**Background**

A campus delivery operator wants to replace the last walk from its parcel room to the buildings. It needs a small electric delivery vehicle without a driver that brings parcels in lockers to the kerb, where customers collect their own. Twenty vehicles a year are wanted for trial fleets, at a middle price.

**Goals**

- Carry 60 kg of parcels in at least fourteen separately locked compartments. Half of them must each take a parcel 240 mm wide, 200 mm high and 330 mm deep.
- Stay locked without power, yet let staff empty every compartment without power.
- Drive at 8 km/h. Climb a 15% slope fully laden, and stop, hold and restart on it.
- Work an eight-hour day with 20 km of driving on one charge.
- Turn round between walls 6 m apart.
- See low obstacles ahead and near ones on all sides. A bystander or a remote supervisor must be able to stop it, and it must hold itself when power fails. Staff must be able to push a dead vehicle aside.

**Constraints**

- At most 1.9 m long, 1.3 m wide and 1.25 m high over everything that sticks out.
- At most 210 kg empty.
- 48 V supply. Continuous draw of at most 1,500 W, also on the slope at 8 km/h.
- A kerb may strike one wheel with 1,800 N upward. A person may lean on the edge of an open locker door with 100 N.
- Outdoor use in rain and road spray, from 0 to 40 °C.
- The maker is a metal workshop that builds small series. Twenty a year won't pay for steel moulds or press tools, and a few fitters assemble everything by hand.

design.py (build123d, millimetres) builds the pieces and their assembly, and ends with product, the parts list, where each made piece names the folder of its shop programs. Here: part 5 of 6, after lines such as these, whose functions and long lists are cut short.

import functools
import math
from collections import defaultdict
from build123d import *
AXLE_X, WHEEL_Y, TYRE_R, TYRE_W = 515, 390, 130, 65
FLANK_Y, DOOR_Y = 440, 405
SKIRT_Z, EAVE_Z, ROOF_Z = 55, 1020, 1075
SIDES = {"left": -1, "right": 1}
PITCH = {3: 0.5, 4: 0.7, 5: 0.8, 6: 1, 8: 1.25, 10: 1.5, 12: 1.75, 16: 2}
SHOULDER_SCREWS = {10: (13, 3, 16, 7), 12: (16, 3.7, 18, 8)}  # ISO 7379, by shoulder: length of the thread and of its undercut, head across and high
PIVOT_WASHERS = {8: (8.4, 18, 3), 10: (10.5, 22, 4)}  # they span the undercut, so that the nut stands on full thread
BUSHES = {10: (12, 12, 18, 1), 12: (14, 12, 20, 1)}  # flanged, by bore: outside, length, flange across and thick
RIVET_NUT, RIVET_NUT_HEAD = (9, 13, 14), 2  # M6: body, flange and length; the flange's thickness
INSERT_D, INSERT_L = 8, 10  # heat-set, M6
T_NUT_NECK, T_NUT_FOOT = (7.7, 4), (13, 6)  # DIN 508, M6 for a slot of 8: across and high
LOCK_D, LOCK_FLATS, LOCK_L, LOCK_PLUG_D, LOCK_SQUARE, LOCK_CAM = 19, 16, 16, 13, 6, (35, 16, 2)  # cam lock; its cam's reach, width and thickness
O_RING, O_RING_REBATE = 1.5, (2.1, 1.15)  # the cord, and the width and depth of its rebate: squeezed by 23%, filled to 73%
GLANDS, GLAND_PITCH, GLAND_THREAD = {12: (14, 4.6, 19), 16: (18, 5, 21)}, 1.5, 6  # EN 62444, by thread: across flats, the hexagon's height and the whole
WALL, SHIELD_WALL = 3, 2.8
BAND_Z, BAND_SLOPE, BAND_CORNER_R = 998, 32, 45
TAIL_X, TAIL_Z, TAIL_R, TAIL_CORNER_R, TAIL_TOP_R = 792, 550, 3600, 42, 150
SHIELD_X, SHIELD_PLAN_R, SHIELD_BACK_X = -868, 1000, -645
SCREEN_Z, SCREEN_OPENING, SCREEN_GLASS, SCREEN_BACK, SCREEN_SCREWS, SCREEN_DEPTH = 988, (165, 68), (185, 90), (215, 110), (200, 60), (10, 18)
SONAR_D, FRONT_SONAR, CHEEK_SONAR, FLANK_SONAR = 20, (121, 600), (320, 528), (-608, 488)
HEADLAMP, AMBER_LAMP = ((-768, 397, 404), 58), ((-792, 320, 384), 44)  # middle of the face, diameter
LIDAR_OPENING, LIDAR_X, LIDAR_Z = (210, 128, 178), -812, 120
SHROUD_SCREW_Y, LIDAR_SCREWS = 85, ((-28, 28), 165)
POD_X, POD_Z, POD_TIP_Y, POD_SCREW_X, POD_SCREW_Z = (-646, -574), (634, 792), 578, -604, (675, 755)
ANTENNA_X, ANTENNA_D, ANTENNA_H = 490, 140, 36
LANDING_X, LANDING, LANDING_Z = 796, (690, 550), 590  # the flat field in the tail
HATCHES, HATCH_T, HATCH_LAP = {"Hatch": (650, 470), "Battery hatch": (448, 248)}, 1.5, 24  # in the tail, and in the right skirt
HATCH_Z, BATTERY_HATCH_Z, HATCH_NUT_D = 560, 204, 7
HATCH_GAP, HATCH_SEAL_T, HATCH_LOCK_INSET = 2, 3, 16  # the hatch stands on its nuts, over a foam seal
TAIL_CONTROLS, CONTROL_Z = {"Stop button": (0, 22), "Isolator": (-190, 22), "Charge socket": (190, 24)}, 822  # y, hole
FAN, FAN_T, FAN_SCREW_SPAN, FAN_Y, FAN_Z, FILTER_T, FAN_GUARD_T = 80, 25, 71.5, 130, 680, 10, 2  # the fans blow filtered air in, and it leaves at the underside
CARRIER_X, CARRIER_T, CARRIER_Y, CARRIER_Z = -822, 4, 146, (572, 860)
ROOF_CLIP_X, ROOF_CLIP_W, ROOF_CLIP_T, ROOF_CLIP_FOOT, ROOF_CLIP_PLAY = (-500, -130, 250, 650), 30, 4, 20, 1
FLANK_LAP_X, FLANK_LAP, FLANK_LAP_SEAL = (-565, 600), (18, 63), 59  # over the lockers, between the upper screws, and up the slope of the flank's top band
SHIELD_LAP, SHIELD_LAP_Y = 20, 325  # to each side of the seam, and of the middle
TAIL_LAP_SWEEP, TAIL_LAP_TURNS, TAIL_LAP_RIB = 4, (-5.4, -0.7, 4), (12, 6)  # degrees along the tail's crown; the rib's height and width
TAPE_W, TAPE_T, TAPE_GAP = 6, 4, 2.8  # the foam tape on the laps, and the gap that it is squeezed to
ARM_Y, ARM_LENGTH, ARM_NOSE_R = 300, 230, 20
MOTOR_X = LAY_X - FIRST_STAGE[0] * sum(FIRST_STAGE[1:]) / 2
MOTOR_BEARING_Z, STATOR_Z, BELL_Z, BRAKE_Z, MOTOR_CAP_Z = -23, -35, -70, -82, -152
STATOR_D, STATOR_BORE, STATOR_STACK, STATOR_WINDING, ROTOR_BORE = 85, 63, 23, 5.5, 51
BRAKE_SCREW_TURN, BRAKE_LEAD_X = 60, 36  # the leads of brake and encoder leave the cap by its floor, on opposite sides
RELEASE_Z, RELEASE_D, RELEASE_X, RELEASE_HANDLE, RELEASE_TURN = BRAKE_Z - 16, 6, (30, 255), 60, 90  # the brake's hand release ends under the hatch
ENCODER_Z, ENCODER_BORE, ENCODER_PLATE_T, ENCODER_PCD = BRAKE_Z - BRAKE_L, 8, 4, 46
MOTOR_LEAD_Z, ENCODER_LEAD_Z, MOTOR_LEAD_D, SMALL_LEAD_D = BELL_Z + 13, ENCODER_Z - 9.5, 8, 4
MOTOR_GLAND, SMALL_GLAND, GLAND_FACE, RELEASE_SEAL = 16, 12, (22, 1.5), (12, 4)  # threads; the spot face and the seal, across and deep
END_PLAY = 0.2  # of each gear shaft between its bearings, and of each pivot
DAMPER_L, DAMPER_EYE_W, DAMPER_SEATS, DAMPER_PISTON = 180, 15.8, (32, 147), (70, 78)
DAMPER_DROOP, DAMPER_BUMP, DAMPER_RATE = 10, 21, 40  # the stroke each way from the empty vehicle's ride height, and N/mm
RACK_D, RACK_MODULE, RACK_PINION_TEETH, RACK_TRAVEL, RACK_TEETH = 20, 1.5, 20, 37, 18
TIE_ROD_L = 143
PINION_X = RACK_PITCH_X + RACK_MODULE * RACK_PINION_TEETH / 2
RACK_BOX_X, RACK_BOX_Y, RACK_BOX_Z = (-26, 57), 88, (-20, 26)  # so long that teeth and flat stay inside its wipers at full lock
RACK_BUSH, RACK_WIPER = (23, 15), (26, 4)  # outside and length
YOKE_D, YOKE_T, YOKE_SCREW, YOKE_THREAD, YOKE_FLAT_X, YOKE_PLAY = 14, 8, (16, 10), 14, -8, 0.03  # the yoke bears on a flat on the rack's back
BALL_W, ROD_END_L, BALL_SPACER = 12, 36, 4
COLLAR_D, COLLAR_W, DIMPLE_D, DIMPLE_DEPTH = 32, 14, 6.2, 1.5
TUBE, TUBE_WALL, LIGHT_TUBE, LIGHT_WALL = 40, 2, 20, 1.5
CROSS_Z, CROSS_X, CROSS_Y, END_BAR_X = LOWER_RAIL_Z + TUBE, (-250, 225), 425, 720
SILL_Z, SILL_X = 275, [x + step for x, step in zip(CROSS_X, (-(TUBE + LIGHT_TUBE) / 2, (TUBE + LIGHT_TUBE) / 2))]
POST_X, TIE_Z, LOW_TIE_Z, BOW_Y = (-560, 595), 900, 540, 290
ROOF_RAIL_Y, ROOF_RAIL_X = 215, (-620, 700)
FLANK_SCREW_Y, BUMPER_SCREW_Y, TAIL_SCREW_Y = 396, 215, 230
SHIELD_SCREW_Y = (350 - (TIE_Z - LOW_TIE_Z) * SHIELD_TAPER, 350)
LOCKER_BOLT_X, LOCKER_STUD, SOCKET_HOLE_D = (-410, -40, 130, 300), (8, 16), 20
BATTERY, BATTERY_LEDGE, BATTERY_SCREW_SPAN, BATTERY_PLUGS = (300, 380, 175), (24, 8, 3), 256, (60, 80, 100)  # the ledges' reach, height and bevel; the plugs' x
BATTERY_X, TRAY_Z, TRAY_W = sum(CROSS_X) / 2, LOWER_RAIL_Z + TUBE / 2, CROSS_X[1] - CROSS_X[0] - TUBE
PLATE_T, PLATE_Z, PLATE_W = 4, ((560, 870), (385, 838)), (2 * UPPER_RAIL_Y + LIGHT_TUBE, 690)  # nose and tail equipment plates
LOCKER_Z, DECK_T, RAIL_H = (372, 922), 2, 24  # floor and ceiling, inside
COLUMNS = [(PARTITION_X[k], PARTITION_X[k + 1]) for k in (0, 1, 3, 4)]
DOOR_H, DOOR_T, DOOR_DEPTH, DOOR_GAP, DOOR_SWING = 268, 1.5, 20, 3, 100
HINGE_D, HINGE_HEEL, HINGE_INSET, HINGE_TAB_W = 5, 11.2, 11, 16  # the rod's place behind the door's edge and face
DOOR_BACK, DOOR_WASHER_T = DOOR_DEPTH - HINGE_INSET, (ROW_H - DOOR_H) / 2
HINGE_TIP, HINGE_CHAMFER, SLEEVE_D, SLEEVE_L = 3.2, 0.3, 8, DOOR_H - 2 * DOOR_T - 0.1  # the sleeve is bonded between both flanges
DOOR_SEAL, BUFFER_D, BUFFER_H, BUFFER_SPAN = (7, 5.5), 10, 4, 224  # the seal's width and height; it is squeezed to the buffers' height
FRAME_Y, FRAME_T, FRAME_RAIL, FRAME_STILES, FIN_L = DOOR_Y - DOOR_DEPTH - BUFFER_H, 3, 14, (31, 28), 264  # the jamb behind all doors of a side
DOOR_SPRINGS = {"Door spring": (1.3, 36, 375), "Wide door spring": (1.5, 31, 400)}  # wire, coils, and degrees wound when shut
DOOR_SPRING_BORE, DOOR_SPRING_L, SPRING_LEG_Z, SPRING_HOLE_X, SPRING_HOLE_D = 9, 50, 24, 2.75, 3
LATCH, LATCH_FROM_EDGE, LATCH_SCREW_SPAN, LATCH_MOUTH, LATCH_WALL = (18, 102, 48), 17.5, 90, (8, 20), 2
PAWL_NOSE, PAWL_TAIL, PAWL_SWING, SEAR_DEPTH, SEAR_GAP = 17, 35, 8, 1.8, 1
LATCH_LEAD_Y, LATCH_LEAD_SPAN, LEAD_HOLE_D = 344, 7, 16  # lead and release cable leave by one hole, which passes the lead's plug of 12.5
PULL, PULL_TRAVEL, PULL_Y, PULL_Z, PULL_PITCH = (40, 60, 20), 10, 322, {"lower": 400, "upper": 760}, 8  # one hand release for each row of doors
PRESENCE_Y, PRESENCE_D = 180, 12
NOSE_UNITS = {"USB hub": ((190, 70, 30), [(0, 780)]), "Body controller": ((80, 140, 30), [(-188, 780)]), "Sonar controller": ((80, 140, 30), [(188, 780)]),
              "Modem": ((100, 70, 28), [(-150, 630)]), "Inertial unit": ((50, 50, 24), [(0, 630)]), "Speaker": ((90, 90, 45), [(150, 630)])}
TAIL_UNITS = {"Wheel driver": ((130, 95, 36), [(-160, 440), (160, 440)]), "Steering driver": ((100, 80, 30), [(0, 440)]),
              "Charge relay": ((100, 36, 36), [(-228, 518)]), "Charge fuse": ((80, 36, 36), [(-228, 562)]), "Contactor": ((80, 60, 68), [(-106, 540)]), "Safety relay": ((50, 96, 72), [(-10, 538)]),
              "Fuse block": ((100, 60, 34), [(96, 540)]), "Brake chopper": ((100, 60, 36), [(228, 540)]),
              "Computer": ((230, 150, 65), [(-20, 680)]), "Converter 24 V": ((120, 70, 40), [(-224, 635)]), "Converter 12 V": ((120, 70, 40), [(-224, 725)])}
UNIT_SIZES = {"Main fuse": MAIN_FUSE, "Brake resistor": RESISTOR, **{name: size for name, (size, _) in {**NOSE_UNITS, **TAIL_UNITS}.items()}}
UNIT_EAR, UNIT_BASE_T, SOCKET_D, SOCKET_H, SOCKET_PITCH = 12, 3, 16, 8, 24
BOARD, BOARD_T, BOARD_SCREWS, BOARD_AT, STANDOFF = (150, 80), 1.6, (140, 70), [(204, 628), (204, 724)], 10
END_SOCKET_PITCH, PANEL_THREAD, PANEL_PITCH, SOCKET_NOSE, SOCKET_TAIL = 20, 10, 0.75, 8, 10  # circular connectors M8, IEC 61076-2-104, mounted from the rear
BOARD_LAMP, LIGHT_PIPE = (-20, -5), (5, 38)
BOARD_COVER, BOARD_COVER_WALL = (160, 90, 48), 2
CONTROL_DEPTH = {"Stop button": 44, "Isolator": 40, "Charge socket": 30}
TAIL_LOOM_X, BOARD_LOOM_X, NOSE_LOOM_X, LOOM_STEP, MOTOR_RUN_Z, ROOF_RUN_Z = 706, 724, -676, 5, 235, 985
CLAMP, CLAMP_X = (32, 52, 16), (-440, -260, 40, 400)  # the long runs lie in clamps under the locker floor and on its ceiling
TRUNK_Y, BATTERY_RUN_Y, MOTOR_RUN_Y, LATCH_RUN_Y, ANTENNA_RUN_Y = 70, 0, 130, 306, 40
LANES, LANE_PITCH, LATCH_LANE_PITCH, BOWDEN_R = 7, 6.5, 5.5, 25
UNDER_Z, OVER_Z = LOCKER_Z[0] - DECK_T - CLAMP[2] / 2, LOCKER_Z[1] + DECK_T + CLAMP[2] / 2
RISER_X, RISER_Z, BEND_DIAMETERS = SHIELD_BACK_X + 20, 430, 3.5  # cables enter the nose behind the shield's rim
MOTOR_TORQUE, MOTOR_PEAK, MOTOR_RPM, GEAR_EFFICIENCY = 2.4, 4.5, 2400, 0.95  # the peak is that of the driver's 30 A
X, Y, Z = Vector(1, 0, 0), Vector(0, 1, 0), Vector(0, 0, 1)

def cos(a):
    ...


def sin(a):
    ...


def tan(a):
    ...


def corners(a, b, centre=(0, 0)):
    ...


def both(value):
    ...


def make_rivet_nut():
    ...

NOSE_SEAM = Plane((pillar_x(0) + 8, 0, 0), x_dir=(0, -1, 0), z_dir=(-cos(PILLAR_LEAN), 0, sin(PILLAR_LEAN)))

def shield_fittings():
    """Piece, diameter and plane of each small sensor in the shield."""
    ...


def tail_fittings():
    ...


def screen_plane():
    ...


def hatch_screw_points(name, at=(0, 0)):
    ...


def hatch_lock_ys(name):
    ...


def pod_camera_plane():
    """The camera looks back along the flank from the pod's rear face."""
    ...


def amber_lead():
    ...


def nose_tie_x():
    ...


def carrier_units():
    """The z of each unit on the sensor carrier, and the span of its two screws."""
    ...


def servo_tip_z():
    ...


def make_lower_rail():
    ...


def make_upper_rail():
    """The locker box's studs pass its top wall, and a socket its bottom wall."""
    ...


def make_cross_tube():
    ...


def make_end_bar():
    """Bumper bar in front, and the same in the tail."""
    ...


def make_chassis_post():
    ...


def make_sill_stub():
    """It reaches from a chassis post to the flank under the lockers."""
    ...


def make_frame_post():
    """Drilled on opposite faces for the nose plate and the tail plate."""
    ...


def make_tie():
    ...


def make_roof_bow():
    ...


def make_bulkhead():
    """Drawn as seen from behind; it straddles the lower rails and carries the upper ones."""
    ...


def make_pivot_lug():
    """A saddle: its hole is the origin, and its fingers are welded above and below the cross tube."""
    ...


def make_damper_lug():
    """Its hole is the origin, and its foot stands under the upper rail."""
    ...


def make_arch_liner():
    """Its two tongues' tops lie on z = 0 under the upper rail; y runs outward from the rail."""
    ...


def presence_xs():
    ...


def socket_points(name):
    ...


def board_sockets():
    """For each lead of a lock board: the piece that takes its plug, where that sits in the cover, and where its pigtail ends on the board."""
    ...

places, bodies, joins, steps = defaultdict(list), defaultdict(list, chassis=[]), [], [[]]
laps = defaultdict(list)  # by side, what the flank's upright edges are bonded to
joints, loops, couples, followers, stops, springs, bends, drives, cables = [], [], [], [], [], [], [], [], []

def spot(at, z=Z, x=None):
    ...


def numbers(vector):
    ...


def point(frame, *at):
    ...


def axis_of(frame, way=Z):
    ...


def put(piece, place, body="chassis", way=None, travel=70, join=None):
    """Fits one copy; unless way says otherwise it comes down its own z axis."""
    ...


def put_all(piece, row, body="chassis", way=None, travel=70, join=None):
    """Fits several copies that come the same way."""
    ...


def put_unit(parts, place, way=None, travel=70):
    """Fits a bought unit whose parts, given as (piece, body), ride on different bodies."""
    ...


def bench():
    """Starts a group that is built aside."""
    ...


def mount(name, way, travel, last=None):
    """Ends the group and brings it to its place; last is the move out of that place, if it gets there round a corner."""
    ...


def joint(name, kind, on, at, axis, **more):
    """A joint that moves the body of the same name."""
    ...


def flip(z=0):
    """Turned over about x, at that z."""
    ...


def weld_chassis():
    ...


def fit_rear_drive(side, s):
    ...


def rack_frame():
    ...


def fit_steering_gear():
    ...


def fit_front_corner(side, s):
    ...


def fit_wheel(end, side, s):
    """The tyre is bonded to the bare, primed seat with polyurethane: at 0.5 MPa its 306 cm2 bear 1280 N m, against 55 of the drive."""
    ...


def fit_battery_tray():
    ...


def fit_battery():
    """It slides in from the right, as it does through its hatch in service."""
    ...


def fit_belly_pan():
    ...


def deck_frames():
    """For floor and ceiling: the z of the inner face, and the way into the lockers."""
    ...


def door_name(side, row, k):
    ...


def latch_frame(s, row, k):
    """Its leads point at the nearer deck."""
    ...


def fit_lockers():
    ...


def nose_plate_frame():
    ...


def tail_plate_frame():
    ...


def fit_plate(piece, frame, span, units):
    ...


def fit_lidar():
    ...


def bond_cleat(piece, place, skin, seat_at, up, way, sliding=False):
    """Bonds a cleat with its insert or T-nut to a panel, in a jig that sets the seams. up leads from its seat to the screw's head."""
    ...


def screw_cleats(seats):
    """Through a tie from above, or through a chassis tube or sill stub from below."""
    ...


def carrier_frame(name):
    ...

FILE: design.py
def fit_shield():
    """Cameras, flush sensors and lamps, here and in the other panels, are bedded in silicone and can be pushed out from behind."""
    bench()
    shield = put("Shield", Pos())
    put("Window", Pos(), way=X, travel=260, join=(shield, "glue"))
    for piece, _, plane in shield_fittings():
        put(piece, Location(plane), travel=30, join=(shield, "glue"))
    screen = Location(screen_plane())
    bench()
    put("Screen frame", Pos(), join=(shield, "glue"))
    put("Touch screen", screen, way=-axis_of(screen), travel=20)
    put_all("Tapping screw 3.5x9.5", [screen * Pos(x, y) * flip(-SCREEN_DEPTH[1] - 2) for x, y in corners(*SCREEN_SCREWS)], travel=15)
    mount("screen", X, 220)
    bench()
    carrier = put("Sensor carrier", Pos(), join=(shield, "glue"))
    bedded = {"Depth camera": (carrier, "glue"), "Small camera": (shield, "glue"), "Round camera": (shield, "glue")}
    for name, (_, span) in carrier_units().items():
        frame = carrier_frame(name)
        put(name, frame, join=bedded.get(name))
        put_all("Button screw M4x10", [frame * Pos(x, 0) * flip(-CARRIER_T) for x in both(span / 2)], travel=15)
    mount("cameras", X, 240)
    seam = Pos(SHIELD_BACK_X, 0, ROOF_Z - WALL)
    lap = put("Shield lap", seam, way=-Z, travel=20, join=(shield, "glue"))
    put("Shield tape", seam * spot((SHIELD_LAP - TAPE_W, 0, -TAPE_GAP), Z, Y), travel=10, join=(lap, "glue"))
    seats = []
    for side, s in SIDES.items():
        for z, y in zip((LOW_TIE_Z, TIE_Z), SHIELD_SCREW_Y):
            seats.append(bond_cleat(f"{side.title()} shield cleat", Pos(0, s * (y - SHIELD_SCREW_Y[1]), z - TIE_Z), shield, (nose_tie_x(), s * y, z - LIGHT_TUBE / 2), Z, Y * -s))
    mount("shield with its sensors", -X, 240)
    screw_cleats(seats)


def lamp_frame(lamp, s):
    x, y, z = lamp[0]
    return spot((x, s * y, z), -X, Y)


def fit_nose():
    bench()
    nose, seats = put("Nose surround", Location(NOSE_SEAM)), []
    for side, s in SIDES.items():
        housing = put(f"{side.title()} lamp housing", Pos(), way=-X, join=(nose, "glue"))
        lamp, lens = put_unit([("Headlamp", "chassis"), ("Headlamp lens", "chassis")], lamp_frame(HEADLAMP, s))
        joins.extend([[lamp, housing, "glue"], [lens, lamp, "glue"]])  # the lamp is sold sealed, with its lens bonded in
        put("Amber lamp", lamp_frame(AMBER_LAMP, s), join=(housing, "glue"))
        seats.append(bond_cleat(f"{side.title()} pillar cleat", Pos(), nose, (nose_tie_x(), s * FLANK_SCREW_Y, LOW_TIE_Z - LIGHT_TUBE / 2), Z, X))
        seats.append(bond_cleat("Bumper cleat", Pos(0, s * BUMPER_SCREW_Y), nose, (-END_BAR_X, s * BUMPER_SCREW_Y, CROSS_Z + TUBE / 2), -Z, X))
        seats.append(bond_cleat(f"{side.title()} leg cleat", Pos(), nose, (-END_BAR_X, s * FLANK_SCREW_Y, CROSS_Z + TUBE / 2), -Z, Y * -s))
        laps[s] += [f"{side.title()} {kind} cleat-1" for kind in ("pillar", "leg")]
    mount("nose", -X, 340)
    screw_cleats(seats)


def tail_frame(y, z):
    return spot((LANDING_X, y, z), X, Y)


def hatch_frame(name):
    """On the skin, in the middle of the opening."""
    return tail_frame(0, HATCH_Z) if name == "Hatch" else spot((BATTERY_X, FLANK_Y, BATTERY_HATCH_Z), Y, -X)


def fit_fan(frame):
    row = [frame * Pos(*at) for at in corners(FAN_SCREW_SPAN, FAN_SCREW_SPAN)]
    for piece, z in (("Inlet filter", 0), ("Fan", -FILTER_T), ("Fan guard", -FILTER_T - FAN_T)):
        put(piece, frame * Pos(0, 0, z), way=-X)
    put_all("Button screw M4x45", [place * Pos(0, 0, HATCH_T) for place in row], travel=55)
    put_all("Lock nut M4", [place * flip(-FILTER_T - FAN_T - FAN_GUARD_T) for place in row], travel=15)


def fit_hatch(name, skin, fans=()):
    """Four screws squeeze its seal, and two cam locks bar it to strangers."""
    frame = hatch_frame(name) * Pos(0, 0, HATCH_GAP)
    out = axis_of(frame)
    put_all("Hatch nut", [hatch_frame(name) * Pos(*at) for at in hatch_screw_points(name)], way=-out, travel=15, join=(skin, "press"))
    bench()
    hatch = put(name, frame)
    put(name + " seal", frame, way=-out, travel=10, join=(hatch, "glue"))
    for at in fans:
        fit_fan(frame * Pos(*at))
    mount(name.lower(), out, 60)
    put_all("Button screw M5x12", [frame * Pos(*at, HATCH_T) for at in hatch_screw_points(name)])
    for level, y, way in zip(("lower", "upper"), hatch_lock_ys(name), (-Z, Z)):
        lock, place = f"{level} {name.lower()} lock", spot(point(frame, 0, y, HATCH_T), out, way)
        barrel, plug = put_unit([("Lock barrel", "chassis"), ("Lock plug", lock)], place, travel=25)
        put("Lock barrel nut", place, way=-out, travel=25)
        put("Lock cam", place, lock, -out, 25)
        put("Button screw M4x8", place * flip(-LOCK_L - END_PLAY - LOCK_CAM[2]), lock, travel=15)
        joint(lock, "hinge", "chassis", place.position, out, range=[0, 90], holds_by=[plug, barrel])


def fit_tail():
    bench()
    tail, seats = put("Tail panel", Pos()), []
    for piece, _, plane in tail_fittings():
        put(piece, Location(plane), travel=30, join=(tail, "glue"))
    for name, (y, _) in TAIL_CONTROLS.items():
        put(name, tail_frame(y, CONTROL_Z))
        put(name + " nut" if name == "Charge socket" else "Panel nut", tail_frame(y, CONTROL_Z) * flip(-WALL), travel=60)
    for s in SIDES.values():
        seats.append(bond_cleat("Lower tail cleat", Pos(0, s * BUMPER_SCREW_Y), tail, (END_BAR_X, s * BUMPER_SCREW_Y, CROSS_Z + TUBE / 2), -Z, -X))
        seats.append(bond_cleat("Upper tail cleat", Pos(0, s * TAIL_SCREW_Y), tail, (POST_X[1] + LIGHT_TUBE, s * TAIL_SCREW_Y, TIE_Z - LIGHT_TUBE / 2), Z, -X))
    for s in SIDES.values():
        crown = Pos(TAIL_X - TAIL_R, 0, TAIL_Z)
        laps[s] += put_all("Tail lap", [crown * Rot(0, -turn, 0) * Rot(180 * (s < 0), 0, 0) * Pos(TAIL_R, DOOR_Y) for turn in TAIL_LAP_TURNS], way=-X, travel=40, join=(tail, "glue"))
    fit_hatch("Hatch", tail, [(y, FAN_Z - HATCH_Z) for y in both(FAN_Y)])
    mount("tail", X, 200)
    screw_cleats(seats)


def pod_camera_frame(s):
    plane = pod_camera_plane()
    sided = lambda v: Vector(v.X, -s * v.Y, v.Z)
    return spot(sided(plane.origin), sided(plane.z_dir))


def fit_flank(side, s):
    """It is screwed on by seven cleats. Its upright edges lie on the laps of nose and tail in a bead of elastic polyurethane, which a wire cuts for repair."""
    bench()
    flank, seats, out = put(f"{side.title()} flank", Pos(), join=(*laps[s], "glue")), [], Y * s
    if side == "right":
        fit_hatch("Battery hatch", flank)
    put("Sonar", spot((FLANK_SONAR[0], s * FLANK_Y, FLANK_SONAR[1]), out), travel=30, join=(flank, "glue"))
    pod = put(f"{side.title()} pod", Pos(), way=out)
    put_all("Tapping screw 3.5x16", [spot((POD_SCREW_X, s * (FLANK_Y - WALL), z), -out) for z in POD_SCREW_Z], travel=25)
    put("Corner camera", pod_camera_frame(s), travel=30, join=(pod, "glue"))
    tubes = [(x, CROSS_Z + TUBE / 2, -Z) for x in CROSS_X] + [(x, SILL_Z + LIGHT_TUBE / 2, -Z) for x in SILL_X] + [(x, TIE_Z - LIGHT_TUBE / 2, Z) for x in (nose_tie_x(), POST_X[1] + LIGHT_TUBE)]
    for x, z, up in tubes:
        cleat = "Flank cleat" if x == nose_tie_x() else "Sliding cleat"
        seats.append(bond_cleat(cleat, spot((x, s * (FLANK_Y - WALL), z), -up, out.cross(up)), flank, (x, s * FLANK_SCREW_Y, z), up, -out, x != nose_tie_x()))
    seats.append(bond_cleat(f"{side.title()} corner cleat", Pos(), flank, (END_BAR_X, s * FLANK_SCREW_Y, CROSS_Z + TUBE / 2), -Z, -out, True))
    band = spot((sum(FLANK_LAP_X) / 2, s * FLANK_Y, BAND_Z), out * sin(BAND_SLOPE) + Z * cos(BAND_SLOPE), X * -s) * Pos(0, 0, -WALL)
    lap = put("Flank lap", band, way=-out, travel=40, join=(flank, "glue"))
    put("Flank tape", band * Pos(0, FLANK_LAP_SEAL), travel=10, join=(lap, "glue"))
    mount(f"{side} flank", out, 90)
    screw_cleats(seats)


def fit_roof():
    """The clip by the shield's seam is bonded to the left rail; in all others the rails slide."""
    bench()
    roof = put("Roof", Pos())
    rails = put_all("Roof rail", [Pos(0, y, ROOF_Z - WALL - LIGHT_TUBE / 2) for y in both(ROOF_RAIL_Y)], way=-Z)
    clips = put_all("Roof clip", [Pos(x, y, ROOF_Z - WALL) for x in ROOF_CLIP_X for y in both(ROOF_RAIL_Y)], way=-Z, travel=30, join=(roof, "glue"))
    joins.append([clips[0], rails[0], "glue"])
    put("Antenna", Pos(ANTENNA_X, 0, ROOF_Z), join=(roof, "glue"))
    mount("roof", Z, 90)
    holes = [Pos(x, y, ROOF_Z) for x in POST_X for y in both(ROOF_RAIL_Y)]
    put_all("Button screw M6x12", [at * Pos(0, 0, LIGHT_WALL - LIGHT_TUBE - WALL) for at in holes])
    put_all("Roof plug", holes, travel=10, join=(roof, "press"))


def assemble():
    """Fills the kit, and gives the joint and tyre of each wheel."""
    weld_chassis()
    fit_steering_gear()
    for side, s in SIDES.items():
        fit_rear_drive(side, s)
        fit_front_corner(side, s)
    wheels = [fit_wheel(end, side, s) for end in ("rear", "front") for side, s in SIDES.items()]
    fit_lockers()
    fit_battery_tray()
    fit_battery()
    fit_belly_pan()
    fit_plate("Nose plate", nose_plate_frame(), PLATE_Z[0], NOSE_UNITS)
    fit_plate("Tail plate", tail_plate_frame(), PLATE_Z[1], TAIL_UNITS)
    fit_lidar()
    fit_shield()
    fit_nose()
    fit_tail()
    for side, s in SIDES.items():
        fit_flank(side, s)
    fit_roof()
    return wheels


# ======== Cables

taken = defaultdict(int)


def lay(d, finish, *way, bend=None):
    """A cable along straight runs with round bends; a point that moves with a link is given as [body, point]."""
    owners, points = zip(*[(p[0], Vector(p[1])) if isinstance(p, list) else ("chassis", Vector(p)) for p in way])
    runs = [b - a for a, b in zip(points, points[1:])]
    room = [run.length if k in (0, len(runs) - 1) else run.length / 2 for k, run in enumerate(runs)]
    through = [(owners[0], points[0], runs[0])]
    for k in range(1, len(runs)):
        before, after = runs[k - 1].normalized(), runs[k].normalized()
        back = min((bend or BEND_DIAMETERS * d) * tan(before.get_angle(after) / 2) + 1, room[k - 1] - 0.5, room[k] - 0.5)
        through += [(owners[k], points[k] - before * back, before), (owners[k], points[k] + after * back, after)]
    through.append((owners[-1], points[-1], runs[-1]))
    cables.append({"d": d, "finish": finish + " rubber", "through": [[body, [round(v, 2) for v in at], numbers(run.normalized())] for body, at, run in through]})


def plug(name, k=0):
    """The next free socket of a unit."""
    x, y = socket_points(name)[taken[name, k]]
    taken[name, k] += 1
    return point(places[name][k], x, y, UNIT_SIZES[name][2] + SOCKET_H)


def board_plug(k, lead):
    return point(places["Board cover"][k], *board_sockets()[lead][1], BOARD_COVER[2] - BOARD_COVER_WALL + SOCKET_NOSE)


def in_loom(start, end, x=None):
    """From a point along x to one of the loom's layers, across in that layer, and along x into a plug."""
    start, end = Vector(start), Vector(end)
    taken["layer"] += 1
    if x is None:
        x = TAIL_LOOM_X + taken["layer"] % 5 * LOOM_STEP if end.X > 0 else NOSE_LOOM_X - taken["layer"] % 8 * LOOM_STEP
    corner = [(x, start.Y, end.Z)] if min(abs(start.Y - end.Y), abs(start.Z - end.Z)) > 60 and end.X > 0 else []
    return [start, (x, start.Y, start.Z), *corner, (x, end.Y, end.Z), end]


def up_to(end, y):
    """From a trunk lane up behind the shield's rim, and on to a point in the nose."""
    return [(RISER_X, y, UNDER_Z), *in_loom((RISER_X, y, RISER_Z), end)]


def trunk_lane(s):
    """The next free lane under the locker floor: power runs on the right, data on the left."""
    taken["lane", s] += 1
    return s * (TRUNK_Y + LANE_PITCH * (taken["lane", s] - (LANES + 1) / 2))


def from_tail(source, y):
    """From a socket on the tail plate down into a trunk lane."""
    return in_loom((0, y, UNDER_Z), source, TAIL_LOOM_X + 26)[:0:-1]


def wire_power():
    control = lambda name, y, z=0: Vector(LANDING_X - CONTROL_DEPTH[name], TAIL_CONTROLS[name][0] + y, CONTROL_Z + z)
    under = lambda k: Vector(CLAMP_X[-1] - 60, BATTERY_RUN_Y + 14 * k, UNDER_Z)
    bus, minus, plus = (point(places["Battery"][0], x, BATTERY[1] / 2 + 16, BATTERY[2] - 25) for x in BATTERY_PLUGS)
    fuse_in, fuse_out = plug("Main fuse"), plug("Main fuse")
    inboard = lambda y, z, k: [(fuse_out.X, y, z), (fuse_out.X, under(k).Y, z)]
    lay(7, "red", plus, (plus.X, fuse_in.Y, plus.Z), fuse_in + Z * 45, fuse_in)
    lay(7, "red", fuse_out, *inboard(fuse_out.Y, plus.Z + 45, -1), *in_loom(under(-1), control("Isolator", -5, -3.5), TAIL_LOOM_X - 12))
    for k, (start, d, finish, name) in enumerate(((minus, 7, "black", "Fuse block"), (bus, 4, "violet", "Wheel driver"))):
        turn = start + Y * (50 + 15 * k)
        lay(d, finish, start, turn, *inboard(turn.Y, start.Z + 32 - 8 * k, k), *in_loom(under(k), plug(name)))
    lay(7, "red", *in_loom(control("Isolator", -5, 3.5), plug("Charge fuse"), TAIL_LOOM_X - 20))
    heater = plug("Brake resistor")
    lay(7, "orange", heater, *in_loom((heater.X, heater.Y, MOTOR_RUN_Z), plug("Brake chopper")))
    lay(7, "red", *in_loom(control("Isolator", 5), plug("Fuse block"), TAIL_LOOM_X - 4))
    lay(6, "orange", *in_loom(control("Charge socket", 0), plug("Charge relay"), TAIL_LOOM_X + 6))
    lay(4, "yellow", *in_loom(control("Stop button", 0), plug("Safety relay"), TAIL_LOOM_X))
    drivers = (("Wheel driver", 0), ("Steering driver", 0), ("Wheel driver", 1))
    links = [(8, "orange", ("Fuse block",), ("Contactor",)), (4, "yellow", ("Safety relay",), ("Contactor",)), (4, "blue", ("Converter 24 V",), ("Safety relay",))]
    links += [(6, "red", ("Charge relay",), ("Charge fuse",)), (6, "black", ("Charge relay",), ("Fuse block",)), (4, "yellow", ("Charge relay",), ("Safety relay",))]
    links += [(8, "orange", ("Contactor",), ("Brake chopper",)), (4, "yellow", ("Brake chopper",), ("Computer",))]
    links += [(6, "blue", ("Converter 24 V",), ("Computer",)), (4, "violet", drivers[-1], ("Computer",))]
    links += [(5, "orange", ("Fuse block",), (name,)) for name in ("Converter 24 V", "Converter 12 V")]
    links += [link for driver in drivers for link in ((8, "orange", ("Contactor",), driver), (4, "yellow", ("Safety relay",), driver))]
    links += [(4, "violet", a, b) for a, b in zip(drivers, drivers[1:])]
    for d, finish, a, b in links:
        lay(d, finish, *in_loom(plug(*a), plug(*b)))
    trunks = [(1, 6, "grey", "Converter 12 V", "Body controller"), (1, 4, "yellow", "Safety relay", "Body controller"),
              (-1, 4, "violet", "Computer", "Body controller"), (-1, 6, "black", "Computer", "USB hub"), (-1, 5, "black", "Computer", "Modem")]
    for s, d, finish, source, name in trunks:
        y = trunk_lane(s)
        lay(d, finish, *from_tail(plug(source), y), *up_to(plug(name), y))


def wire_motors():
    for k, (side, s) in enumerate(SIDES.items()):
        arm, frame = f"{side} trailing arm", spot((AXLE_X + MOTOR_X, s * ARM_Y, TYRE_R), Y * s, X)
        leads = ((MOTOR_LEAD_D, "orange", [(-STATOR_D / 2, 0, MOTOR_LEAD_Z)]),
                 (SMALL_LEAD_D, "green", [(-24, 0, ENCODER_LEAD_Z), (-BRAKE_LEAD_X, 0, ENCODER_LEAD_Z), (-BRAKE_LEAD_X, 0, MOTOR_CAP_Z - 34)]),
                 (SMALL_LEAD_D, "black", [(BRAKE_LEAD_X, 0, z) for z in (ENCODER_Z, MOTOR_CAP_Z - 39)]))
        for n, (d, finish, inside) in enumerate(leads):
            way_out = [[arm, point(frame, *at)] for at in inside]
            x, y, run = AXLE_X - ARM_LENGTH + 15, way_out[-1][1].Y, Vector(CLAMP_X[-1] - 50, s * (MOTOR_RUN_Y + 12 - 12 * n), UNDER_Z)
            lay(d, finish, *way_out, [arm, (x, y, TYRE_R)], (x, y, MOTOR_RUN_Z), *in_loom(run, plug("Wheel driver", k)))
    for d, finish, y in ((6, "orange", -5), (4, "green", 5)):
        start = point(rack_frame(), PINION_X + 30, y, RACK_BOX_Z[1] + 128)
        lay(d, finish, start, start + X * 40, *in_loom((CLAMP_X[1] - 45, trunk_lane(1), UNDER_Z), plug("Steering driver")))


def wire_latch(b, s, row, k):
    """Its lead runs to the lock board, and beside it a Bowden cable to the hand release of its row."""
    (z, inward), frame = deck_frames()[row], latch_frame(s, row, k)
    bend_z, run_z = z - inward.Z * (BOWDEN_R + 8), UNDER_Z if row == "lower" else OVER_Z

    def way_out(n):
        start = point(frame, 0, -LATCH[1] / 2, FRAME_Y - FRAME_T - LATCH_LEAD_Y - LATCH_LEAD_SPAN * (n - 0.5))
        lane = s * (LATCH_RUN_Y + LATCH_LANE_PITCH * (k + 4 * n - 3.5))
        in_clamps = [(start.X + 53, (start.Y + lane) / 2, bend_z), (start.X + 86, lane, run_z), (CLAMP_X[-1] + 140, lane, run_z)]
        return [start, (start.X, start.Y, bend_z), *in_clamps * (start.X < CLAMP_X[-1])]

    *out, last = way_out(0)
    lay(SMALL_LEAD_D, "black", *out, *in_loom(last, board_plug(b, k + 4 * (row == "lower")), BOARD_LOOM_X + LOOM_STEP * k))
    out, end = way_out(1), point(tail_plate_frame(), s * (PULL_Y + PULL_PITCH * (k - 1.5)), PULL_Z[row], PLATE_T + PULL[2] / 2)
    level, past_tie = out[-1][2], end.X + 35
    way_in = [(end.X, end.Y, level)] if row == "lower" else [(past_tie, end.Y, level), (past_tie, end.Y, TIE_Z - 30), end + Z * 40]
    lay(SMALL_LEAD_D, "grey", *out, *way_in, end, bend=BOWDEN_R)


def wire_lockers():
    to_board = lambda start, b, lead: in_loom(start, board_plug(b, lead), BOARD_LOOM_X + LOOM_STEP * (taken["layer"] % 4))
    for b, s in enumerate(SIDES.values()):
        for _, at, on_board in board_sockets().values():  # the pigtails lie curled under the lid; drawn taut
            cover = places["Board cover"][b]
            lay(3, "grey", point(cover, *at, BOARD_COVER[2] - BOARD_COVER_WALL - SOCKET_TAIL), point(cover, *on_board, STANDOFF + BOARD_T - PLATE_T))
        lay(5, "grey", *to_board(plug("Converter 12 V"), b, "supply"))
        for row, (z, inward) in deck_frames().items():
            for k in range(len(COLUMNS)):
                wire_latch(b, s, row, k)
            backs = [Vector(x, s * PRESENCE_Y, z) - inward * (DECK_T + 16) for x in presence_xs()]
            for one, other in zip(backs, backs[1:]):
                lay(3, "grey", one + X * 4, one + X * 4 - inward * 14, other - X * 4 - inward * 14, other - X * 4)
            lay(3, "grey", backs[-1] + X * 4, *to_board(backs[-1] + X * 4 - inward * 14, b, row + " sensors"))
        fan = Vector(LANDING_X + HATCH_GAP - FILTER_T - FAN_T / 2, s * FAN_Y, FAN_Z - FAN / 2)
        lay(3, "grey", fan, *in_loom(fan - Z * 30, plug("Converter 12 V")))
    lay(4, "green", *to_board(plug("Computer"), 0, "bus"))
    lay(4, "green", *to_board(board_plug(0, "link"), 1, "bus"))
    for piece, _, plane in tail_fittings():
        if piece == "Sonar":
            lay(3, "grey", *to_board(plane.offset(-16).origin, int(plane.origin.Y > 0), "sonar"))
        else:
            length, name = (14, "Converter 12 V") if piece == "Tail lamp" else (18, "Computer")
            lay(3, "grey", *in_loom(plane.offset(-length).origin, plug(name)))


def wire_nose():
    """The leads of each panel are taped into one branch, with a sealed in-line plug and a loop of 400 mm, and are joined before the panel goes home; drawn taut"""
    to = lambda name, start: in_loom(start, plug(name))
    for name in ("Body controller", "Inertial unit", "Speaker"):
        lay(4, "grey", *to("USB hub", plug(name)))
    for name in ("Sonar controller", "Modem"):
        lay(4, "grey", *to("Body controller", plug(name)))
    for name in carrier_units():
        lay(4, "black", *to("Body controller" if name == "Display" else "USB hub", carrier_frame(name).position))
    for piece, _, plane in shield_fittings():
        back = plane.offset(-{"Sonar": 16, "Corner camera": 18, "Microphone": 10}[piece])
        lay(3, "grey", back.origin, *to("Sonar controller" if piece == "Sonar" else "USB hub", back.offset(-18).origin))
    back = screen_plane().offset(-SCREEN_DEPTH[1] - 14)
    behind, video, lidar = lambda x, z=0: back.from_local_coords((x, 0, -z)), trunk_lane(-1), trunk_lane(-1)
    lay(4, "grey", behind(15), *to("Body controller", behind(15, 22)))
    lay(5, "black", *from_tail(plug("Computer"), video), *up_to(behind(-15, 22), video), behind(-15))
    lay(6, "black", *from_tail(plug("Computer"), lidar), (RISER_X, lidar, UNDER_Z), (RISER_X, 0, LIDAR_SCREWS[1]), (-END_BAR_X - TUBE / 2 - 6, 0, LIDAR_SCREWS[1]))
    lay(5, "black", (ANTENNA_X, 0, ROOF_Z - 14), (ANTENNA_X, 0, ROOF_RUN_Z), *to("Modem", (CLAMP_X[-1] + 45, ANTENNA_RUN_Y, OVER_Z)))
    for s in SIDES.values():
        sided = lambda v: Vector(v.X, -s * v.Y, v.Z)
        lamp = lamp_frame(HEADLAMP, s).position
        lay(4, "grey", lamp + X * 16, (RISER_X, lamp.Y, lamp.Z), *to("Body controller", (RISER_X, s * 200, lamp.Z)))
        start, end = map(sided, amber_lead())
        lay(2, "grey", start - X * 5, start, end, (RISER_X - 8, end.Y, end.Z), *to("Body controller", (RISER_X - 8, s * 210, end.Z)))
        x, z = FLANK_SONAR
        lay(3, "grey", (x, s * (FLANK_Y - 16), z), *to("Sonar controller", (x, s * 230, z)))
        camera = pod_camera_frame(s)
        way_in = Vector(POD_SCREW_X, s * (FLANK_Y + 20), camera.position.Z)
        lay(3, "grey", point(camera, 0, 0, -18), point(camera, 0, 0, -34), way_in, *to("USB hub", (way_in.X, s * 250, way_in.Z)))


def lay_harness():
    wire_power()
    wire_motors()
    wire_lockers()
    wire_nose()


# ======== The parts list

def made(material, finish, *names):
    return {name: {"folder": name.lower().replace(" ", "_"), "material": material, "finish": finish} for name in names}


def bought(name, material, finish, grams, **more):
    return {"bought": name, "material": material, "finish": finish, "grams": grams, **more}


def thread(d, start, end, male=False, pitch=None):
    return {"male": male, "d": d, "pitch": pitch or PITCH[d], "from": list(start), "to": list(end)}

def parts_list():
    standard = {"Cap screw": "ISO4762", "Button screw": "ISO7380", "Hex bolt": "ISO4017", "Tapping screw": "TAPPING", "Lock nut": "ISO10511", "Thin nut": "ISO4035", "Set screw": "ISO4026"}
    pieces = {}
    for name in places:
        family, _, size = name.rpartition(" ")
        if family in standard:
            pieces[name] = {"bought": f"{standard[family]} {size}", "finish": "zinc steel"}
        elif family.startswith("Bearing"):
            pieces[name] = {"bought": family.upper()}
        elif family == "Shoulder screw":
            d, length = map(int, size.split("x"))
            pieces[name] = bought(f"ISO 7379 shoulder screw {d} x {length}, M{d - 2}, 12.9, ground, zinc-nickel plated", "alloy steel 42CrMo4", "zinc steel", round(d * d * (length + 24) * 0.0062),
                                  threads=[thread(d - 2, *[(0, 0, -length - end) for end in SHOULDER_SCREWS[d][1::-1]], True)])
        elif family == "Pivot washer":
            bore, outside, thick = PIVOT_WASHERS[int(size[1:])]
            pieces[name] = bought(f"thick washer {size}, {bore} x {outside} x {thick}", "steel C45", "zinc steel", round((outside ** 2 - bore ** 2) * thick * 0.0062))
        elif family == "Key":
            width, length = map(int, size.split("x"))
            pieces[name] = bought(f"parallel key DIN 6885 A {width} x {width} x {length}", "steel C45", "steel", round(width * width * length * 0.0073, 1))
        elif family == "Bush" and int(size) in BUSHES:
            outside, length, *_ = BUSHES[int(size)]
            pieces[name] = bought(f"flanged composite plain bush {size} x {outside} x {length}", "steel, bronze and PTFE", "bronze", round(int(size) * 0.5, 1))
        elif family == "Spacer":
            pieces[name] = bought(f"spacer sleeve 10.2 x 16 x {size}", "aluminium 6061-T6", "aluminium", round(float(size) * 0.32, 1))
        elif family == "Shim":
            pieces[name] = bought(f"pack of shim rings DIN 988, {size} x {int(size) + 6}", "steel C45", "steel", 0.4)
        elif family == "O-ring":
            pieces[name] = {"bought": f"ORING {size}x{O_RING}", "material": "rubber NBR", "finish": "black rubber"}
    frame_paint = "black paint"
    motor = f"frameless torque motor {STATOR_D} x {STATOR_STACK}, bore {ROTOR_BORE}, {MOTOR_TORQUE} N m at 16 A, wound for {MOTOR_RPM} rpm on 48 V, Hall sensors"
    brake, encoder = "spring-applied brake 4 N m, 24 V, bore 14, 87 x 42.3, flange, with sprung hand release and its switch", "hollow-shaft encoder 1024 lines, 5 V, bore 8"
    damper = f"coil-over damper {DAMPER_L} mm, stroke {DAMPER_BUMP + DAMPER_DROOP}, spring {DAMPER_RATE} N/mm, with preload ring and a bump rubber of 1.5 kN at 12 mm"
    servo, rod_end = "servo motor 48 V 100 W with planetary reducer 50:1 and absolute encoder", "female rod end M8, right-hand, bore 8, 10 kN"
    latch, headlamp = "solenoid locker latch 12 V 12 W with sprung rotary claw and pawl, door switch and release cable, opens under 95 N, IP54", "LED projector headlamp 12 V 5 W, 58 mm"
    lock = f"keyed cam lock {LOCK_D} x {LOCK_L}, quarter turn, with nut and cranked cam, IP65"
    pull = f"hand release for four Bowden cables of {SMALL_LEAD_D}, travel {PULL_TRAVEL}"
    door_spring = lambda name, shut, opened, grams: bought("torsion spring, stainless wire {}, {} coils, wound {} degrees".format(*DOOR_SPRINGS[name]) + f", bore {DOOR_SPRING_BORE}, {shut} N m shut and {opened} open",
                                                           "stainless spring steel 301", "stainless steel", grams)
    foam = lambda name, grams: bought("self-adhesive closed-cell EPDM " + name, "foam", "black rubber", grams)
    carrier_threads = lambda name: [thread(4, (x, 0, 0), (x, 0, 8)) for x in both(carrier_units()[name][1] / 2)]
    control_thread = lambda name: [thread(TAIL_CONTROLS[name][1], (0, 0, 0), (0, 0, -12), True, 1)]
    gland_thread = lambda size: [thread(size, (0, 0, 0), (0, 0, -GLAND_THREAD), True, GLAND_PITCH)]
    panel_socket = lambda kind: bought(f"circular connector M8 A, {kind} pins, panel, rear mount, 30 V, 3 A, IP67, with a pigtail and board plug", "brass C360", "nickel", 7,
                                       threads=[thread(PANEL_THREAD, (0, 0, 0), (0, 0, SOCKET_NOSE), True, PANEL_PITCH)])
    unit = lambda name, grams, finish="aluminium": bought(name + ", IP65", "aluminium case with electronics", finish, grams)
    return {
        **made("ABS", "white paint", "Nose surround", "Shield", "Left flank", "Right flank", "Roof", "Tail panel"),
        **made("ABS", "white plastic", "Flank lap", "Shield lap"),
        **made("PC", "#101214 plastic", "Window"),
        **made("PA12", "white paint", "Left pod", "Right pod", "Left lamp housing", "Right lamp housing"),
        **made("PA12", "black plastic", "Lidar shroud", "Sensor carrier", "Screen frame", "Board cover"),
        **made("PA12", "light grey plastic", "Flank cleat", "Sliding cleat", "Roof clip", "Left shield cleat", "Right shield cleat", "Left pillar cleat", "Right pillar cleat", "Bumper cleat", "Lower tail cleat", "Upper tail cleat",
               "Left leg cleat", "Right leg cleat", "Left corner cleat", "Right corner cleat", "Tail lap"),
        **made("mild steel S235", frame_paint, "Lower rail", "Upper rail", "Cross tube", "End bar", "Chassis post", "Sill stub", "Frame post", "Tie", "Roof bow", "Roof rail", "Bulkhead", "Pivot lug", "Damper lug"),
        **made("mild steel S235", "zinc steel", "Encoder plate"),
        **made("aluminium 5052-H32", frame_paint, "Belly pan", "Arch liner"),
        **made("aluminium 5052-H32", "aluminium", "Battery tray", "Nose plate", "Tail plate", "Divider", "Narrow door liner", "Wide door liner"),
        **made("aluminium 5052-H32", "white paint", "Locker floor", "Locker ceiling", "Spine", "Partition", "Shelf", "Door frame", "Locker post", "Narrow door", "Wide door", "Hatch", "Battery hatch"),
        **made("aluminium 6063-T6", "aluminium", "Divider guide"),
        **made("stainless steel 304", "stainless steel", "Striker"),
        **made("stainless spring steel 301", "stainless steel", "Hinge rod", "Narrow stay", "Wide stay"),
        **made("phosphor bronze", "bronze", "Rack yoke", "Stay bush"),
        **made("aluminium 6061-T6", frame_paint, "Rim", "Wheel cover"),
        **made("aluminium 7075-T6", "aluminium", "Wishbone", "Upright", "Knuckle"),
        **made("aluminium 6061-T6", "aluminium", "Front hub", "Rear hub", "Motor housing", "End bell", "Motor cap", "Gear case", "Gear cover", "Rack housing"),
        **made("alloy steel 42CrMo4", "blackened steel", "Wheel shaft", "Wheel gear", "Layshaft", "Lay gear", "Rotor shaft", "Steering pinion", "Hub spacer"),
        **made("alloy steel 42CrMo4", "nickel", "Rack", "Seal sleeve"),
        **made("alloy steel 42CrMo4", "zinc steel", "Stub axle", "Damper stud"),
        **made("FR4", "green", "Lock board"),
        **pieces,
        "Dowel": {"bought": "ISO2338 5x16"},
        "Tie rod": {"bought": f"ROD M8x{TIE_ROD_L - 2 * (ROD_END_L - 14)}"},
        "Locker stud": {"bought": "STUD M{}x{}".format(*LOCKER_STUD)},
        "Insert M6": bought(f"knurled heat-set insert M6 x {INSERT_L}, 8.7 over the knurl, for a hole of {INSERT_D}", "brass C360", "brass", 2, threads=[thread(6, (0, 0, 0), (0, 0, -INSERT_L))]),
        "T-nut M6": bought("T-slot nut DIN 508, M6 for a slot of 8", "steel C45", "zinc steel", 8, threads=[thread(6, (0, 0, 0), (0, 0, -T_NUT_NECK[1] - T_NUT_FOOT[1]))]),
        "Rivet nut M6": bought(f"knurled steel rivet nut M6 x {RIVET_NUT[2]} with a flange of {RIVET_NUT_HEAD}", "mild steel S235", "zinc steel", 6, threads=[thread(6, (0, 0, RIVET_NUT_HEAD), (0, 0, -RIVET_NUT[2]))]),
        "Bush 20": bought("plain solid bronze bush {} x {} x {}".format(RACK_D, *RACK_BUSH), "phosphor bronze", "bronze", 13),
        "Yoke screw": bought("hexagon socket plug M{} x {} with a flat point".format(*YOKE_SCREW), "steel C45", "zinc steel", 13, threads=[thread(YOKE_SCREW[0], (0, 0, 0), (0, 0, -YOKE_SCREW[1]), True)]),
        "Rack wiper": bought("metal-cased rod wiper {} x {} x {}, NBR".format(RACK_D, *RACK_WIPER), "rubber NBR", "black rubber", 3),
        "Standoff": {"bought": f"STANDOFF M3x{STANDOFF}"},
        "Ball spacer": bought(f"spacer sleeve 8.2 x 12 x {BALL_SPACER}", "stainless steel 304", "stainless steel", 2),
        "Door washer": bought(f"nylon thrust washer 5.3 x 12 x {DOOR_WASHER_T}", "PA6", "white plastic", 0.3),
        "Spring sleeve": bought(f"nylon tube {SLEEVE_D} x 1.25, cut to {SLEEVE_L:g}", "PA6", "white plastic", 8),
        "Hinge cap": bought(f"push-on capped retaining clip for a shaft of {HINGE_D}", "stainless spring steel 301", "stainless steel", 1),
        "Door buffer": bought(f"self-adhesive polyurethane bumper {BUFFER_D} x {BUFFER_H}, 90 Shore A", "TPU", "grey plastic", 0.4),
        "Narrow door seal": foam("D seal {} x {}, a ring of 0.8 m".format(*DOOR_SEAL), 9),
        "Wide door seal": foam("D seal {} x {}, a ring of 1.1 m".format(*DOOR_SEAL), 12),
        "Hatch seal": foam(f"foam tape {TAPE_W} x {HATCH_SEAL_T}, a ring of 2.1 m", 6),
        "Battery hatch seal": foam(f"foam tape {TAPE_W} x {HATCH_SEAL_T}, a ring of 1.2 m", 3),
        "Flank tape": foam(f"foam tape {TAPE_W} x {TAPE_T}, cut to {FLANK_LAP_X[1] - FLANK_LAP_X[0]}", 5),
        "Shield tape": foam(f"foam tape {TAPE_W} x {TAPE_T}, cut to {2 * SHIELD_LAP_Y}", 2),
        "Lock barrel": bought(lock, "zinc", "chrome", 18, threads=[thread(LOCK_D, (0, 0, 0), (0, 0, -LOCK_L), True, 1)]),
        "Lock plug": bought(lock, "brass C360", "chrome", 16, threads=[thread(4, *[(0, 0, z - LOCK_L - LOCK_CAM[2]) for z in (0, 10 - END_PLAY)])]),
        "Lock barrel nut": bought(lock, "mild steel S235", "zinc steel", 3, threads=[thread(LOCK_D, (0, 0, -HATCH_T), (0, 0, -HATCH_T - 3), pitch=1)]),
        "Lock cam": bought(lock, "mild steel S235", "zinc steel", 14),
        "Stud washer": bought("large washer ISO 7093 M6, 6.4 x 18 x 1.6", "steel C45", "zinc steel", 3),
        "Clinch nut M6": {"bought": "CLINCH M6"},
        "Latch socket": panel_socket("female, 4"),
        "Signal socket": panel_socket("female, 3"),
        "Supply inlet": panel_socket("male, 3"),
        "Socket nut": bought(f"panel nut M{PANEL_THREAD} x {PANEL_PITCH}", "brass C360", "nickel", 1, threads=[thread(PANEL_THREAD, (0, 0, 0), (0, 0, 2.5), pitch=PANEL_PITCH)]),
        "Inlet filter": bought(f"filter frame for a fan of {FAN}, with a washable mat", "ABS", "black plastic", 30),
        "Fan guard": bought(f"finger guard for a fan of {FAN}", "ABS", "black plastic", 8),
        "Light pipe": bought(f"light pipe {LIGHT_PIPE[0]} x {LIGHT_PIPE[1]} with a flat head, set in sealant", "PC", "clear", 0.5),
        "Cable clamp": bought("self-adhesive flat cable clamp 52 x 32 x 16, with a snap hoop", "PA6", "black plastic", 5),
        "End washer": bought("thick washer M8, 8.4 x 26 x 4", "steel C45", "zinc steel", 15),
        "Pinion washer": bought("large washer M5, 5.3 x 20 x 1.2", "steel C45", "zinc steel", 3),
        "Roof plug": bought("blanking plug 11.5 mm, white EPDM", "rubber EPDM", "white rubber", 1),
        "Tyre": bought("solid honeycomb tyre 260 x 65, for a rim of 168, 120 kg", "rubber", "black rubber", 1500),
        "Stator": bought(motor, "laminated silicon steel and copper", "copper", 464),
        "Rotor": bought(motor, "steel ring with neodymium magnets", "nickel", 191),
        "Brake body": bought(brake, "mild steel S235", "zinc steel", 1060),
        "Brake disc": bought(brake, "steel hub, aluminium disc with linings", "black linings", 80),
        "Brake release": bought(brake, "stainless steel 304", "red paint", 70),
        "Release seal": bought("radial shaft seal {} x {} x {}, NBR".format(RELEASE_D, *RELEASE_SEAL), "rubber NBR", "black rubber", 1),
        "Gland M12": bought("brass cable gland M12 x 1.5 with O-ring, for cables of 3 to 6.5, IP68", "brass C360", "nickel", 15, threads=gland_thread(SMALL_GLAND)),
        "Gland M16": bought("brass cable gland M16 x 1.5 with O-ring, for cables of 5 to 9, IP68", "brass C360", "nickel", 26, threads=gland_thread(MOTOR_GLAND)),
        "Motor vent": bought("screw-in membrane vent M12 x 1.5 with O-ring, IP68", "PA6", "black plastic", 2, threads=gland_thread(SMALL_GLAND)),
        "Encoder body": bought(encoder, "PC", "black plastic", 16),
        "Encoder disc": bought(encoder, "aluminium", "aluminium", 4),
        "Shaft seal": bought("radial shaft seal 25 x 40 x 7, NBR", "rubber NBR", "black rubber", 10),
        "Damper body": bought(damper, "steel", "black paint", 260),
        "Damper rod": bought(damper, "steel", "chrome", 130),
        "Damper spring": bought(damper, "spring steel", "red paint", 280),
        "Bump rubber": bought(damper, "rubber", "black rubber", 14),
        "Steering servo": bought(servo, "aluminium and steel", "black paint", 1450),
        "Steering servo shaft": bought(servo, "steel C45", "steel", 110, threads=[thread(5, (0, 0, servo_tip_z()), (0, 0, servo_tip_z() + 12))]),
        "Stop collar": bought("set collar DIN 705 A, 20 x 32 x 14", "steel C45", "blackened steel", 52, threads=[thread(6, *[(d / 2, 0, COLLAR_W / 2) for d in (COLLAR_D, RACK_D)])]),
        "Rod end": bought(rod_end, "zinc steel", "zinc steel", 33, threads=[thread(8, (0, 0, -ROD_END_L), (0, 0, 16 - ROD_END_L))]),
        "Rod end ball": bought(rod_end, "bearing steel", "chrome", 10),
        "Door spring": door_spring("Door spring", 0.15, 0.11, 13),
        "Wide door spring": door_spring("Wide door spring", 0.32, 0.24, 15),
        "Latch": bought(latch, "zinc-plated steel and copper", "zinc steel", 130, threads=[thread(4, (0, y, 0), (0, y, 9)) for y in both(LATCH_SCREW_SPAN / 2)]),
        "Latch pawl": bought(latch, "hardened sintered steel", "nickel", 19),
        "Latch claw": bought(latch, "hardened sintered steel", "nickel", 26),
        "Split grommet": bought(f"split rubber grommet for two cables of {SMALL_LEAD_D} in a hole of {LEAD_HOLE_D}", "rubber EPDM", "black rubber", 2),
        "Release pull": bought(pull, "PA6", "black plastic", 35),
        "Release slider": bought(pull, "POM", "red plastic", 20),
        "Presence sensor": bought("infrared presence sensor 12 V, flush, 12 mm, addressable", "ABS", "black plastic", 8),
        "Battery": bought("LiFePO4 battery 48 V 40 Ah, 15 cells, with management board, thermistors and CAN, handle and sealed plugs, IP67", "cells in a steel case", "#23407a paint", 22000),
        "Computer": unit("fanless vehicle computer 24 V 45 W with two CAN, RS-485, a digital input, video, two Ethernet and two USB 3 sockets", 2600, "dark grey paint"),
        "USB hub": unit("USB 3 hub with eleven ports, 12 V 15 W", 380, "dark grey paint"),
        "Body controller": unit("body controller 12 V 10 A with CAN, RS-485, ten protected outputs and a watchdog output", 320, "dark grey paint"),
        "Sonar controller": unit("controller for six parking sensors, 12 V 2 W, CAN", 180, "dark grey paint"),
        "Modem": unit("4G modem with satellite receiver 12 V 5 W", 260, "dark grey paint"),
        "Inertial unit": unit("inertial measuring unit, USB 5 V 1 W", 80, "#c8641e paint"),
        "Speaker": bought("boxed speaker with amplifier, USB 5 V 2.5 W, IP65", "ABS", "black plastic", 240),
        "Wheel driver": unit("servo drive 48 V, 20 A, 30 A peak, CAN, with brake output and safe torque off", 520),
        "Steering driver": unit("servo drive 48 V, 5 A, 12 A peak, CAN, with safe torque off", 280),
        "Main fuse": bought("sealed fuse holder with fuse 60 A 80 V, IP65", "PA6-GF30 V0", "black plastic", 120),
        "Charge relay": bought("charge inlet relay 58 V 20 A with blocking diode and pilot contact, its coil fed by the charger, IP65", "PA6-GF30 V0", "black plastic", 160),
        "Charge fuse": bought("sealed fuse holder with fuse 20 A 80 V, IP65", "PA6-GF30 V0", "black plastic", 110),
        "Brake chopper": unit("brake chopper for a bus of 48 V, opens at 57 V, 35 A, with a fault contact", 300),
        "Brake resistor": bought("aluminium-housed braking resistor 1.8 ohm 800 W with thermostat, IP65", "aluminium and ceramic", "aluminium", 1300),
        "Contactor": bought("sealed DC contactor 48 V 100 A with precharge, coil 24 V, IP65", "PBT-GF30 V0", "black plastic", 430),
        "Safety relay": bought("two-channel safety relay 24 V with delayed outputs, watchdog input and radio stop, in a sealed case", "PA6 V0", "yellow plastic", 230),
        "Fuse block": bought("distribution block 60 A with eight blade fuses of 58 V under a sealed lid", "PA6-GF30 V0", "black plastic", 200),
        "Converter 24 V": unit("DC converter 48 V to 24 V 240 W", 520),
        "Converter 12 V": unit("DC converter 48 V to 12 V 120 W", 480),
        "Lidar": bought("2D lidar scanner 24 V 8 W, Ethernet, IP67", "aluminium and PC", "#0c0c0e plastic", 1100,
                        threads=[thread(5, *[(x - END_BAR_X - TUBE / 2 - 6 - LIDAR_X, y, LIDAR_SCREWS[1] - LIDAR_Z) for x in (0, -12)]) for y in LIDAR_SCREWS[0]]),
        "Display": bought("potted LED matrix display 400 x 84, 12 V 12 W, RS-485, IP65", "PC", "black plastic", 380, threads=carrier_threads("Display")),
        "Depth camera": bought("stereo depth camera, USB 5 V 2 W, IP65", "aluminium", "#5a4632 paint", 230, threads=carrier_threads("Depth camera")),
        "Small camera": bought("camera module, USB 5 V 1 W, IP67", "aluminium", "black plastic", 30, threads=carrier_threads("Small camera")),
        "Round camera": bought("wide-angle camera and code reader, USB 5 V 2 W, IP67", "aluminium and glass", "#1c1c20 plastic", 160, threads=carrier_threads("Round camera")),
        "Touch screen": bought("7 inch touch screen 12 V 5 W, IP65", "glass and steel", "#24506e plastic", 330),
        "Sonar": bought("ultrasonic parking sensor 12 V, flush, 20 mm, IP67", "ABS", "#dcdcdc plastic", 14),
        "Corner camera": bought("flush camera, USB 5 V 1 W, 18 mm, IP67", "ABS", "black plastic", 14),
        "Microphone": bought("microphone, USB 5 V, flush, 8 mm, IP65", "ABS", "grey plastic", 2),
        "Headlamp": bought(headlamp, "aluminium", "chrome", 70),
        "Headlamp lens": bought(headlamp, "glass", "#14181c plastic", 25),
        "Amber lamp": bought("LED indicator lamp 12 V 1 W, amber, 44 mm", "PC", "#d2600f plastic", 22),
        "Tail lamp": bought("LED tail lamp 12 V 1 W, red, 40 mm", "PC", "#b01010 plastic", 22),
        "Antenna": bought("satellite and 4G roof antenna, 140 mm, adhesive foot", "ASA", "white plastic", 320),
        "Stop button": bought("sealed mushroom emergency stop switch for vehicles, M22, two break contacts, IP67", "PA6", "red plastic", 70, threads=control_thread("Stop button")),
        "Isolator": bought("battery isolator switch 48 V 100 A, 22 mm", "PA6-GF30 V0", "black plastic", 90, threads=control_thread("Isolator")),
        "Charge socket": bought("charge socket 48 V 15 A with pilot pin and cap, 24 mm, IP67", "zinc", "black plastic", 45, threads=control_thread("Charge socket")),
        "Panel nut": bought("panel ring nut M22 x 1", "PA6", "black plastic", 3, threads=[thread(22, (0, 0, 0), (0, 0, 6), pitch=1)]),
        "Charge socket nut": bought("panel ring nut M24 x 1", "PA6", "black plastic", 3, threads=[thread(24, (0, 0, 0), (0, 0, 6), pitch=1)]),
        "Hatch nut": bought("knurled flanged press-in insert M5 for plastics", "brass C360", "brass", 5, threads=[thread(5, (0, 0, HATCH_GAP), (0, 0, -WALL - 5))]),
        "Fan": bought("fan 80 x 25, 12 V 2 W, IP55", "PBT-GF30 V0", "black plastic", 80),
    }


def show():
    wide, narrow = door_name("left", "upper", 2), door_name("left", "lower", 1)
    lock = next(math.floor(j["range"][1]) - 1 for j in joints if j["name"] == "steering")
    ajar = {wide: 1.5, narrow: 3}
    return [{"move": {"roll": 500}, "seconds": 0.9}, {"move": {"steering": lock}, "seconds": 0.5}, {"move": {"steering": -lock}, "seconds": 0.9},
            {"move": {"steering": 0, "roll": 800}, "seconds": 0.6},
            {"move": {"left lower wishbone": 6, "right lower wishbone": 6, "left trailing arm": 3, "right trailing arm": 3}, "seconds": 0.25},
            {"move": {"left lower wishbone": 0, "right lower wishbone": 0, "left trailing arm": 0, "right trailing arm": 0}, "seconds": 0.25},
            {"move": {wide + " latch": PAWL_SWING, narrow + " latch": PAWL_SWING}, "seconds": 0.1}, {"move": ajar, "seconds": 1},
            {"move": {wide: DOOR_SWING, narrow: DOOR_SWING}, "seconds": 0.9}, {"move": ajar, "seconds": 0.8},
            {"move": {wide: 0, narrow: 0}, "seconds": 1}, {"move": {wide + " latch": 0, narrow + " latch": 0}, "seconds": 0.1}]


def copies(name, piece):
    return [place * piece for place in places[name]]


if __name__ == "__main__":
    wheels = assemble()
    lay_harness()
    assembly = Compound(children=[
        *copies("Lower rail", make_lower_rail()),  # Lower rail
        *copies("Cross tube", make_cross_tube()),  # Cross tube
        *copies("End bar", make_end_bar()),  # End bar
        *copies("Bulkhead", make_bulkhead()),  # Bulkhead
        *copies("Pivot lug", make_pivot_lug()),  # Pivot lug
        *copies("Chassis post", make_chassis_post()),  # Chassis post
        *copies("Sill stub", make_sill_stub()),  # Sill stub
        *copies("Upper rail", make_upper_rail()),  # Upper rail
        *copies("Damper lug", make_damper_lug()),  # Damper lug
        *copies("Frame post", make_frame_post()),  # Frame post
        *copies("Tie", make_tie()),  # Tie
        *copies("Roof bow", make_roof_bow()),  # Roof bow
        *copies("Rivet nut M6", make_rivet_nut()),  # Rivet nut M6
        *copies("Arch liner", make_arch_liner()),  # Arch liner
